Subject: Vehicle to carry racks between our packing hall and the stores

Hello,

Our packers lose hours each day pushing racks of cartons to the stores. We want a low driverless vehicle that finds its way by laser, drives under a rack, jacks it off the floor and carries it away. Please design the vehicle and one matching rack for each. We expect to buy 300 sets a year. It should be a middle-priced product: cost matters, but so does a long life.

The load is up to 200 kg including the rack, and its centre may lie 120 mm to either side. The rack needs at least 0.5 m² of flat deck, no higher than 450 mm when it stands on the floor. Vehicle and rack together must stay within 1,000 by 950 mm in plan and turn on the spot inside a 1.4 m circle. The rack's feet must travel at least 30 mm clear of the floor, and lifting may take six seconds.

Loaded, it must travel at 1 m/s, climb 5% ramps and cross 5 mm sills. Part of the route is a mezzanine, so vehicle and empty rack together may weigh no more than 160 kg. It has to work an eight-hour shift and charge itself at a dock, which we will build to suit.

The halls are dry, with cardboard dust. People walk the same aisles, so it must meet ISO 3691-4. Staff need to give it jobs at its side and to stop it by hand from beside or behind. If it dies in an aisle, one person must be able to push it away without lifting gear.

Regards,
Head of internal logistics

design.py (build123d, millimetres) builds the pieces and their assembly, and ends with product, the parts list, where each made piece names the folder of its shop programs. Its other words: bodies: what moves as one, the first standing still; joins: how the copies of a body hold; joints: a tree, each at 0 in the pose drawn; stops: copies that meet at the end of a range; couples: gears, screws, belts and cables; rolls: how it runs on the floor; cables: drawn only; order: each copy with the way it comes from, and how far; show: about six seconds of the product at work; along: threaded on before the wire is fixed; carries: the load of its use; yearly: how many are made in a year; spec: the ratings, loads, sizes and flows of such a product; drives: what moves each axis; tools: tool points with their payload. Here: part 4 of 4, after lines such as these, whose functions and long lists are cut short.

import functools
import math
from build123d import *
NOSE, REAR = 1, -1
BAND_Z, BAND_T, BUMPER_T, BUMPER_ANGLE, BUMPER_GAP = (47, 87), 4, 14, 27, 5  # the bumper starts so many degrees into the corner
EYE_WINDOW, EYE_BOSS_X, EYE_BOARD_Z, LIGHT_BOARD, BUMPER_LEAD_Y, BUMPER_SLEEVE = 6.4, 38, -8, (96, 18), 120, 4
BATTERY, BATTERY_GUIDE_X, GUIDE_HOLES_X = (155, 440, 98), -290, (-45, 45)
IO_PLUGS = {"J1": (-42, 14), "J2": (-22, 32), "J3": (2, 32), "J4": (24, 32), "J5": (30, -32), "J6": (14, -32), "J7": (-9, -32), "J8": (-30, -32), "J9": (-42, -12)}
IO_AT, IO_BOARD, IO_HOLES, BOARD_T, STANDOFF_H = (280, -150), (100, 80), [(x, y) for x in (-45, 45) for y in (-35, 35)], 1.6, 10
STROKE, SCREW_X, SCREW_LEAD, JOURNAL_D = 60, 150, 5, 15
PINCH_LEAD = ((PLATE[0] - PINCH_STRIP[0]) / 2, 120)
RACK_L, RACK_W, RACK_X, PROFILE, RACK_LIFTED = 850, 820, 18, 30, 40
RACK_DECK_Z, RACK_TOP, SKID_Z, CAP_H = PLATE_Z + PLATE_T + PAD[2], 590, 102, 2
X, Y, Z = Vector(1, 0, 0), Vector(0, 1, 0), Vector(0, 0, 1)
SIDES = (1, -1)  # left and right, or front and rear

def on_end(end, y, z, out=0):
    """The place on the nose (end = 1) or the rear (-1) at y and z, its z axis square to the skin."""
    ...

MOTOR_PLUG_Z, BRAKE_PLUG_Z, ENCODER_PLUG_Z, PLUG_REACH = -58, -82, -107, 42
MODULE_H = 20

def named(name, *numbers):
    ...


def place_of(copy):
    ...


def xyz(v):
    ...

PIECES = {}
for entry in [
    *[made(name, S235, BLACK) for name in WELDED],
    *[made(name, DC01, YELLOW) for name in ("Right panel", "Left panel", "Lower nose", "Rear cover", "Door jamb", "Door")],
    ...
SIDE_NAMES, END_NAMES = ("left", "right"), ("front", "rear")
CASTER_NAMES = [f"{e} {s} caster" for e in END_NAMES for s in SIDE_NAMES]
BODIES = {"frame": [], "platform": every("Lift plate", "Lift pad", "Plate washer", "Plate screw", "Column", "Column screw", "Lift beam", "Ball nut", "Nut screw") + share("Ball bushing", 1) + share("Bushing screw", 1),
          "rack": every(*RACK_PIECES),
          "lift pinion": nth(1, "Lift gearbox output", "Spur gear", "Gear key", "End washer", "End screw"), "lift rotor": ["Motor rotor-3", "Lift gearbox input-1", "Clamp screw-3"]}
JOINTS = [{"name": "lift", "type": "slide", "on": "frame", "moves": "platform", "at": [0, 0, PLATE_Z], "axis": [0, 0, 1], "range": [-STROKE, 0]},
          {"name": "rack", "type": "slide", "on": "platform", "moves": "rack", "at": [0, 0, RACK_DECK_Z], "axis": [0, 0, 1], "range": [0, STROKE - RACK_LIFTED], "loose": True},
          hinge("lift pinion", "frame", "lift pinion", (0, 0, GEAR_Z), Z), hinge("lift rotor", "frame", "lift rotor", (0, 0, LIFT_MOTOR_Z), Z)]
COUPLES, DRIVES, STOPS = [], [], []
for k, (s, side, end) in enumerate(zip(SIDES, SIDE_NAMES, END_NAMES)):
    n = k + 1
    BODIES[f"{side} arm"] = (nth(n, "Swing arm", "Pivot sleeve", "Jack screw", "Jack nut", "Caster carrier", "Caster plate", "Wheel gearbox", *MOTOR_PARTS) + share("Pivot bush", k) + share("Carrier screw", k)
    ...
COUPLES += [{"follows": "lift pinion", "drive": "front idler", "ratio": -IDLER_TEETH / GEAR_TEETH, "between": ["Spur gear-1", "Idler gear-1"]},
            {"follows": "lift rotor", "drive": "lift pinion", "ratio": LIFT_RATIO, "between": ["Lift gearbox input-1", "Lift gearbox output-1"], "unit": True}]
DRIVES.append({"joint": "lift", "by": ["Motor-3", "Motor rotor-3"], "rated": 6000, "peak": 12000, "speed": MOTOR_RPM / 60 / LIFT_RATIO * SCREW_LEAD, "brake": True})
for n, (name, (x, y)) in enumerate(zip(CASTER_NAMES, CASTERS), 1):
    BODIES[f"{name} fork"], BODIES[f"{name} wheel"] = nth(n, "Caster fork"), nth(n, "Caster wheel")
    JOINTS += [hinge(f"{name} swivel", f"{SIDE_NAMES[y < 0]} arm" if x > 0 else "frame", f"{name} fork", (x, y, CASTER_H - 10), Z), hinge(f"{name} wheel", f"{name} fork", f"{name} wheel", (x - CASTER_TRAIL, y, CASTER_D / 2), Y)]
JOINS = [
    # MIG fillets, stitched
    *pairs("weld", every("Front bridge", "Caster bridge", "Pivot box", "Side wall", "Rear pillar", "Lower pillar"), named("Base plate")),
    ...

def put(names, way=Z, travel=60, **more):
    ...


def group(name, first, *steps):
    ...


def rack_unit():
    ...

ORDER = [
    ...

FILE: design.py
    put("Top cover-1", Z, 90), put(named("Top screw"), Z, 90), put("Pinch strip-1", Z, 90), group("plate", "Lift plate-1", put(named("Lift pad"), Z, 20)), put("@plate", Z, 30), put(named("Plate washer"), Z), put(named("Plate screw"), Z),
    *rack_unit(),
]


def cable(d, finish, *corners, start="frame"):
    """A cable through its corners, each rounded to four diameters. One that starts on a swing arm hangs free round its first bend."""
    points, radius = [Vector(c) for c in corners], 4 * d
    ways = [(b - a).normalized() for a, b in zip(points, points[1:])]
    through = [(points[0], ways[0])]
    for corner, a, b in zip(points[1:], ways, ways[1:]):
        reach = radius * math.tan(math.radians(a.get_angle(b)) / 2)
        through += [(corner - a * reach, a), (corner + b * reach, b)]
    through.append((points[-1], ways[-1]))
    through = [row for row, before in zip(through, [None, *through]) if before is None or (row[0] - before[0]).dot(row[1]) > 1]
    if start != "frame":
        del through[1:3]
    return {"d": d, "finish": finish, "through": [[start if k == 0 else "frame", xyz(p), xyz(way)] for k, (p, way) in enumerate(through)]}


def spot(copy, x, y, z):
    """A point of a copy, given in the piece's own coordinates."""
    return (place_of(copy) * Pos(x, y, z)).position


def lead(copy, x, y, z, way, reach):
    """The two corners of a lead that leaves a copy's plug along way, in the piece's own coordinates."""
    return spot(copy, x, y, z), spot(copy, *(Vector(x, y, z) + Vector(way) * reach))


def rise(point, height):
    return Vector(point), Vector(Vector(point).X, Vector(point).Y, height)


def from_board(plug, height):
    return rise(spot("IO board-1", *IO_PLUGS[plug], BOARD_T), height)


def from_relay(x, row, height):
    return rise(spot("Safety relay-1", x, row * 14, 62), height)


def from_controller(x, side, height):
    plug, bend = lead("Controller-1", x, side * 92, 29, Y * side, 17)
    return plug, *rise(bend, height)


def under_drive(n, plug, height, z=18):
    return rise(spot(f"Servo drive-{n}", (-40, -10, 20)[plug], -50, z), height)[::-1]


def over_drive(n, x, height):
    return rise(spot(f"Servo drive-{n}", x, 50, 18), height)


def behind(copy, length, reach):
    """The lead of a button or sensor, from inside to its back."""
    return lead(copy, 0, 0, -length, -Z, reach)[::-1]


def terminal(copy, x, y, reach, z=56):
    return lead(copy, x, y, z, Z, reach)


def from_strip(copy, end, reach):
    """The lead of a contact strip, from inside to its sleeve."""
    sleeve = on_end(end, BUMPER_LEAD_Y, sum(BAND_Z) / 2, -BUMPER_SLEEVE)
    return lead(copy, *sleeve.position, -Plane(sleeve).z_dir, reach)[::-1]


def from_module(name, x, reach):
    return lead(f"{name}-1", x, 0, MODULE_H + 10, Z, reach)


POWER, MINUS, MOTOR_LEAD, SIGNAL, SAFETY, DATA = "red plastic", "black plastic", "orange plastic", "grey plastic", "yellow plastic", "blue plastic"
# Rails
#   48 V, 40 A, single cores of 6 mm2: battery (BMS) - two-pole breaker - fuse block; one plus goes there directly, one through the main contactor.
#     The key switch works the battery's on-off input: at "off" the pack cuts its own output, and the whole vehicle is dead. The breaker is its short-circuit guard and service isolator.
#     The controller sends it to the dock at 20% of charge, and at 10% switches the pack off over CAN, which leaves some hours of brake release.
#   48 V, switched: a 15 A fuse and 2 x 1.5 mm2 to each servo drive (5 A rated, 15 A peak).  48 V, permanent: a 5 A fuse and 2 x 0.75 mm2 to the converter.
#     The precharge unit lies across the main contactor and fills the drives' 3 x 1000 uF through 47 ohm (1.2 A, 0.7 s) before it closes.
#     The shunt regulator on the switched bus takes the braking energy (170 J) when the pack is full.
#   54.6 V, 15 A, 2.5 mm2: left contact - charge contactor - 20 A fuse - permanent plus; right contact - minus.
#     The wake-up diode lies across the charge contactor: the dock feeds a flat vehicle through it, and the contacts stay dead off the dock.
#   24 V, 2 A: converter - IO board (3 A fuse) - controller, lights, sensors, charge contactor.  5 V, 50 mA: on the IO board.
#   24 V, 1.8 A: converter - safety relay - the drives' logic (3 x 0.12 A), the brakes (3 x 0.31 A), main contactor and precharge relay.
# Motors and encoders: each motor has its servo drive, by one cable for the phases and one for the encoder. Logic and encoders stay alive in every stop.
# Brakes: each has its own lead from a two-channel output of the safety relay; none hangs on a drive or on the 48 V bus.
#   At "brake release" the key switch feeds 24 V straight to both wheel brakes and holds the torque off, whatever has tripped: the vehicle is pushed by hand.
# Scanner, touch panel, gyro, speaker, aerials: controller, which also feeds them.  Drives and battery: one CAN line from the controller.
# Lift switches, dock sensor, each sonar, start button, light boards, charge contactor: IO board, which talks RS-485 to the controller.
# The three stop buttons, bumper, rear band, pinch strip, the scanner's fields and the reset button: safety relay, on two channels, with one lead to each drive for quick stop and torque off.
#   Scanner, bumper, rear band: the wheels brake at 1.5 m/s2 (0.33 m from 1 m/s); after 0.8 s both torque-off channels open and the brakes close. The main contactor stays shut.
#   Stop buttons: the same for all three drives, and the main contactor drops with the torque. Only the reset button, with the contactor's mirror contact in series, arms them again.
#   Pinch strip: the lift stops within 0.3 mm and at once runs up again. It goes its last 25 mm at 5 mm/s, from just before the rack stands on the floor.
#   With the reset button held, a pressed bumper or band is passed over for backing off at 0.1 m/s. Reverse travel is held to 0.3 m/s, with the speaker sounding.
# A cable of several cores is drawn as one
CABLES = [
    cable(6, POWER, spot("Battery-1", -66, -152, BATTERY[2] + 12), *terminal("Main breaker-1", -14, -18, 88)[::-1]),
    cable(6, MINUS, spot("Battery-1", -54, -152, BATTERY[2] + 12), *terminal("Main breaker-1", 14, -18, 76)[::-1]),
    cable(6, POWER, *terminal("Main breaker-1", -14, 18, 30), *terminal("Contactor-1", 12, 0, 30)[::-1]),
    cable(6, POWER, *terminal("Contactor-1", -12, 0, 30), *terminal("Fuse block-1", -16, 18, 30)[::-1]),
    cable(6, POWER, *terminal("Main breaker-1", -14, 18, 44), *terminal("Fuse block-1", 0, 18, 44)[::-1]),
    cable(6, MINUS, *terminal("Main breaker-1", 14, 18, 54), *terminal("Fuse block-1", 16, 18, 54)[::-1]),
    cable(6, POWER, *terminal("Fuse block-1", 0, -18, 52), (-319, 210, 296), (-190, 210, 296), (-190, 186, 174), (-130, 186, 174), *under_drive(1, 0, 174)),
    cable(6, POWER, *terminal("Fuse block-1", 18, -18, 52), (-319, -215, 294), (-190, -215, 290), (-190, -215, 174), *under_drive(2, 0, 174)),
    cable(6, POWER, *terminal("Fuse block-1", 9, -18, 60), (-327, -223, 294), (25, -223, 282), (25, -223, 174), *under_drive(3, 0, 174)),
    cable(4, POWER, *terminal("Fuse block-1", -9, -18, 70), (-337, 215, 312), (35, 215, 312), *rise(spot("Converter-1", 30, 42, 18), 312)[::-1]),
    cable(4, POWER, *rise(spot("Converter-1", -30, 42, 18), 316), (222, 173, 316), (222, -100, 316), *from_board("J1", 316)[::-1]),
    cable(4, POWER, *rise(spot("Converter-1", -38, 42, 18), 310), *from_relay(-35, 1, 310)[::-1]),
    cable(4, POWER, *rise(spot("Terminal screw-1", 0, 0, 5), 82), (-378, 100, 84), (-374, 150, 142), (-340, 240, 142), (-200, 262, 138), (-200, 262, 275), (-290, 240, 275), *terminal("Contactor-2", -12, 0, 23)[::-1]),
    cable(4, MINUS, *rise(spot("Terminal screw-2", 0, 0, 5), 82), (-378, -100, 84), (-374, -150, 142), (-340, -240, 142), (-200, -262, 138), (-200, -262, 272), (-290, -240, 272), *terminal("Main breaker-1", 14, 18, 23)[::-1]),
    cable(4, POWER, *terminal("Contactor-2", 12, 0, 40), *terminal("Fuse block-1", -18, -18, 40)[::-1]),
    cable(4, POWER, *from_module("Wake-up diode", 14, 60), (-176, 245, 282), (-299, 232, 282), *terminal("Contactor-2", -12, 0, 32)[::-1]),
    cable(4, POWER, *from_module("Wake-up diode", 2, 66), (-168, 251, 288), (-317, 238, 282), *terminal("Contactor-2", 12, 0, 50)[::-1]),
    cable(3, POWER, *from_module("Precharge unit", 14, 40), (-182, 225, 277), (-305, 205, 277), (-305, 0, 277), *terminal("Contactor-1", -12, 0, 38)[::-1]),
    cable(3, POWER, *from_module("Precharge unit", 2, 46), (-160, 231, 280), (-313, 212, 280), (-313, 0, 277), *terminal("Contactor-1", 12, 0, 46)[::-1]),
    cable(4, POWER, *from_module("Shunt regulator", -14, 45), (-176, -230, 280), (-335, -205, 280), (-335, 20, 300), *terminal("Fuse block-1", -16, 18, 68)[::-1]),
    cable(4, MINUS, *from_module("Shunt regulator", -2, 53), (-164, -238, 284), (-343, -212, 280), (-343, -20, 300), *terminal("Fuse block-1", 16, 18, 76)[::-1]),
    *[cable(6, MOTOR_LEAD, *rise(spot(f"Motor-{n}", 0, PLUG_REACH, MOTOR_PLUG_Z), 148), (0, s * 168, 148), *under_drive(n, 1, 148, 13), start=f"{side} arm") for n, s, side in zip((1, 2), SIDES, SIDE_NAMES)],
    *[cable(4, SIGNAL, *rise(spot(f"Motor-{n}", 0, PLUG_REACH, ENCODER_PLUG_Z), 160), (0, s * 178, 160), *under_drive(n, 2, 160, 23), start=f"{side} arm") for n, s, side in zip((1, 2), SIDES, SIDE_NAMES)],
    cable(3, SAFETY, *rise(spot("Motor brake-1", 0, PLUG_REACH, BRAKE_PLUG_Z), 155), (16, 198, 155), (16, 198, 300), (200, 196, 300), *from_relay(35, 1, 300)[::-1], start="left arm"),
    cable(3, SAFETY, *rise(spot("Motor brake-2", 0, PLUG_REACH, BRAKE_PLUG_Z), 155), (14, -206, 155), (14, -206, 298), (220, -212, 298), (224, 110, 298), *from_relay(-14, -1, 298)[::-1], start="right arm"),
    cable(3, SAFETY, *lead("Motor brake-3", 0, PLUG_REACH, BRAKE_PLUG_Z, Y, 25), (-18, -125, 255), (-18, -200, 255), (-18, -200, 304), (216, -200, 304), (220, 100, 304), *from_relay(-7, -1, 304)[::-1]),
    cable(6, MOTOR_LEAD, *lead("Motor-3", 0, PLUG_REACH, MOTOR_PLUG_Z, Y, 25), (-27, -125, 250), (-27, -186, 250), (-25, -186, 166), *under_drive(3, 1, 166)),
    cable(4, SIGNAL, *lead("Motor-3", 0, PLUG_REACH, ENCODER_PLUG_Z, Y, 25), (-27, -125, 260), (-27, -196, 260), (-25, -196, 182), *under_drive(3, 2, 182)),
    cable(4, SIGNAL, *from_board("J2", 290), *from_controller(-28, -1, 290)[::-1]),
    cable(4, SIGNAL, *from_board("J3", 304), (288, 100, 304), *from_relay(10, -1, 304)[::-1]),
    cable(4, SIGNAL, *from_board("J4", 310), (350, -60, 310), (335, 215, 285), *lead("Light board-1", 0, 0, 0, -Z, 22)[::-1]),
    cable(4, SIGNAL, *from_board("J5", 268), *lead("Light board-2", 0, 0, 0, -Z, 22)[::-1]),
    cable(3, SIGNAL, *from_board("J6", 262), (250, -225, 262), (150, -225, 262), *lead("Limit switch-2", 0, 0, 50, Z, 40)[::-1]),
    cable(3, SIGNAL, *from_board("J6", 268), (250, -232, 268), (142, -232, 268), *lead("Limit switch-1", 0, 0, 50, Z, 47)[::-1]),
    cable(3, SIGNAL, *from_board("J7", 250), (240, -240, 250), (160, -240, 250), (160, -240, 164), (372, -200, 164), *behind("Front sonar-2", 26, 24)),
    cable(3, SIGNAL, *behind("Front sonar-2", 26, 50)[::-1], *behind("Front sonar-1", 26, 50)),
    cable(3, SIGNAL, *from_board("J7", 256), (235, -248, 256), (-186, -248, 256), (-186, -248, 123), (-300, -248, 123), *behind("Rear sonar-2", 26, 45)),

    cable(3, SIGNAL, *behind("Rear sonar-2", 26, 18)[::-1], (-352, -120, 123), *lead("Dock sensor-1", 30, 36, -20, Y, 30)[::-1]),
    cable(3, SIGNAL, *behind("Rear sonar-1", 26, 18)[::-1], (-352, 120, 123), *lead("Dock sensor-1", 30, -36, -20, -Y, 30)[::-1]),
    cable(3, SIGNAL, *from_board("J8", 304), (215, -204, 304), (-284, -204, 304), (-284, -160, 319), (-284, 70, 319), *terminal("Contactor-2", 0, 15, 19, 54)[::-1]),
    cable(3, SAFETY, *from_relay(-7, 1, 298), (217, 250, 298), (-104, 250, 298), *behind("Reset button-1", 34, 27)),
    cable(4, SAFETY, *from_relay(0, 1, 302), (222, 256, 292), (104, 256, 292), *behind("Key switch-1", 34, 21)),
    cable(3, SIGNAL, *behind("Key switch-1", 34, 34)[::-1], (104, 242, 316), (-200, 226, 316), *rise(spot("Battery-1", -60, 146, BATTERY[2] + 14), 306)[::-1]),
    cable(3, SIGNAL, *from_board("J9", 310), (217, -110, 310), (217, 232, 304), (-280, 232, 304), *behind("Start button-1", 34, 24)),
    cable(3, SAFETY, *from_relay(-28, 1, 300), (200, 202, 300), (-282, 202, 300), (-282, 150, 312), *terminal("Contactor-1", 0, 15, 17, 54)[::-1]),
    cable(4, SAFETY, *from_relay(-14, 1, 306), (200, 242, 306), (125, 242, 306), (125, 242, 230), *behind("Panel stop button-1", 34, 22)),
    cable(4, SAFETY, *from_relay(-35, -1, 304), (228, 110, 304), (228, -238, 316), (-285, -238, 316), *behind("Rear stop button-1", 34, 24)),
    cable(4, SAFETY, *from_relay(0, -1, 310), (244, 100, 310), (244, -256, 310), (104, -256, 310), *behind("Panel stop button-2", 34, 20)),
    cable(3, SAFETY, *from_relay(7, 1, 312), (250, 226, 312), (152, 226, 312), (152, 226, 166), (350, 200, 166), (378, 150, 118), *from_strip("Bumper-1", NOSE, 30)),
    cable(3, SAFETY, *from_relay(21, 1, 310), (270, 270, 310), (-194, 272, 310), (-194, 272, 67), (-345, 272, 67), (-378, 240, 67), (-382, 170, 67), *from_strip("Rear band-1", REAR, 26)),
    cable(3, SAFETY, *from_relay(-21, 1, 308), (200, 220, 308), (-141, 220, 308), *from_module("Precharge unit", -14, 35)[::-1]),
    cable(4, SAFETY, *from_relay(28, 1, 320), (200, 190, 320), (-70, 190, 320), *over_drive(1, 0, 320)[::-1]),
    cable(4, SAFETY, *from_relay(-28, -1, 320), (232, 100, 320), (232, -196, 320), (-70, -196, 320), *over_drive(2, 0, 320)[::-1]),
    cable(4, SAFETY, *from_relay(-21, -1, 316), (238, 100, 316), (238, -188, 316), (110, -188, 320), *over_drive(3, 0, 320)[::-1]),
    cable(3, SAFETY, *from_relay(24, -1, 304), *rise(spot("Pinch strip-1", *PINCH_LEAD, -4), 304)[::-1]),
    cable(4, SAFETY, *from_relay(14, 1, 318), (260, 218, 318), (160, 218, 318), (160, 218, 160), (384, 190, 160), *lead("Scanner-1", -4, 40, 14, Y, 50)[::-1]),
    cable(4, DATA, *from_controller(-28, 1, 296), (274, 208, 296), (166, 208, 296), (166, 208, 172), (368, 180, 172), *lead("Scanner-1", -20, 40, 14, Y, 60)[::-1]),
    cable(4, DATA, *from_controller(28, 1, 296), (330, 264, 286), (40, 264, 286), *lead("Touch panel-1", -40, 0, -26, -Z, 20)[::-1]),
    cable(4, DATA, *from_controller(-9, -1, 284), (225, -190, 300), (140, -180, 318), *over_drive(3, 30, 318)[::-1]),
    cable(4, DATA, *over_drive(3, -30, 318), *over_drive(2, 30, 318)[::-1]),
    cable(4, DATA, *over_drive(2, -30, 318), (-276, -173, 318), (-276, 173, 320), *over_drive(1, 30, 318)[::-1]),
    cable(4, DATA, *over_drive(1, -30, 318), (-130, 195, 318), (-300, 195, 318), *rise(spot("Battery-1", -60, 170, BATTERY[2] + 14), 300)[::-1]),
    cable(3, SIGNAL, *from_controller(28, -1, 290), *rise(spot("Gyro-1", 0, 0, 16), 290)[::-1]),
    cable(4, SIGNAL, *from_controller(9, 1, 290), (311, 245, 290), *rise(spot("Speaker-1", 0, 0, 26), 275)[::-1]),
    cable(3, "black plastic", *from_controller(9, -1, 283), (226, -89, 283), *rise(spot("Aerial-1", 0, 0, 8), 270)[::-1]),
    cable(3, "black plastic", *from_controller(-9, 1, 283), (226, 129, 283), *rise(spot("Aerial-2", 0, 0, 8), 270)[::-1]),
]

product = {
    "name": "Jacking AGV with laser navigation",
    "yearly": 300,
    "pieces": PIECES, "bodies": BODIES, "joins": JOINS, "joints": JOINTS, "stops": STOPS, "couples": COUPLES, "drives": DRIVES, "cables": CABLES,
    "rolls": {"along": [1, 0, 0], "wheels": [[f"{side} wheel", f"Tyre-{n}"] for n, side in enumerate(SIDE_NAMES, 1)] + [[f"{name} wheel", f"Caster wheel-{n}"] for n, name in enumerate(CASTER_NAMES, 1)]},
    "tools": [{"on": "Lift plate-1", "at": [0, 0, RACK_DECK_Z], "payload_kg": 200}],
    "carries": [{"on": named("Lift pad"), "newtons": 2000}],
    "order": ORDER,
    "show": [{"light": True, "move": {"roll": 400}, "seconds": 1.5}, {"move": {"lift": -RACK_LIFTED}, "seconds": 1}, {"move": {"lift": -STROKE, "rack": STROKE - RACK_LIFTED}, "seconds": 0.6},
             {"move": {"lift": -RACK_LIFTED, "rack": 0}, "seconds": 0.6}, {"move": {"lift": 0}, "seconds": 1}, {"move": {"roll": 0}, "seconds": 1.5}],
    "spec": {"grams": 153000, "volts": 48, "watts": 110, "run_hours": 8},
}
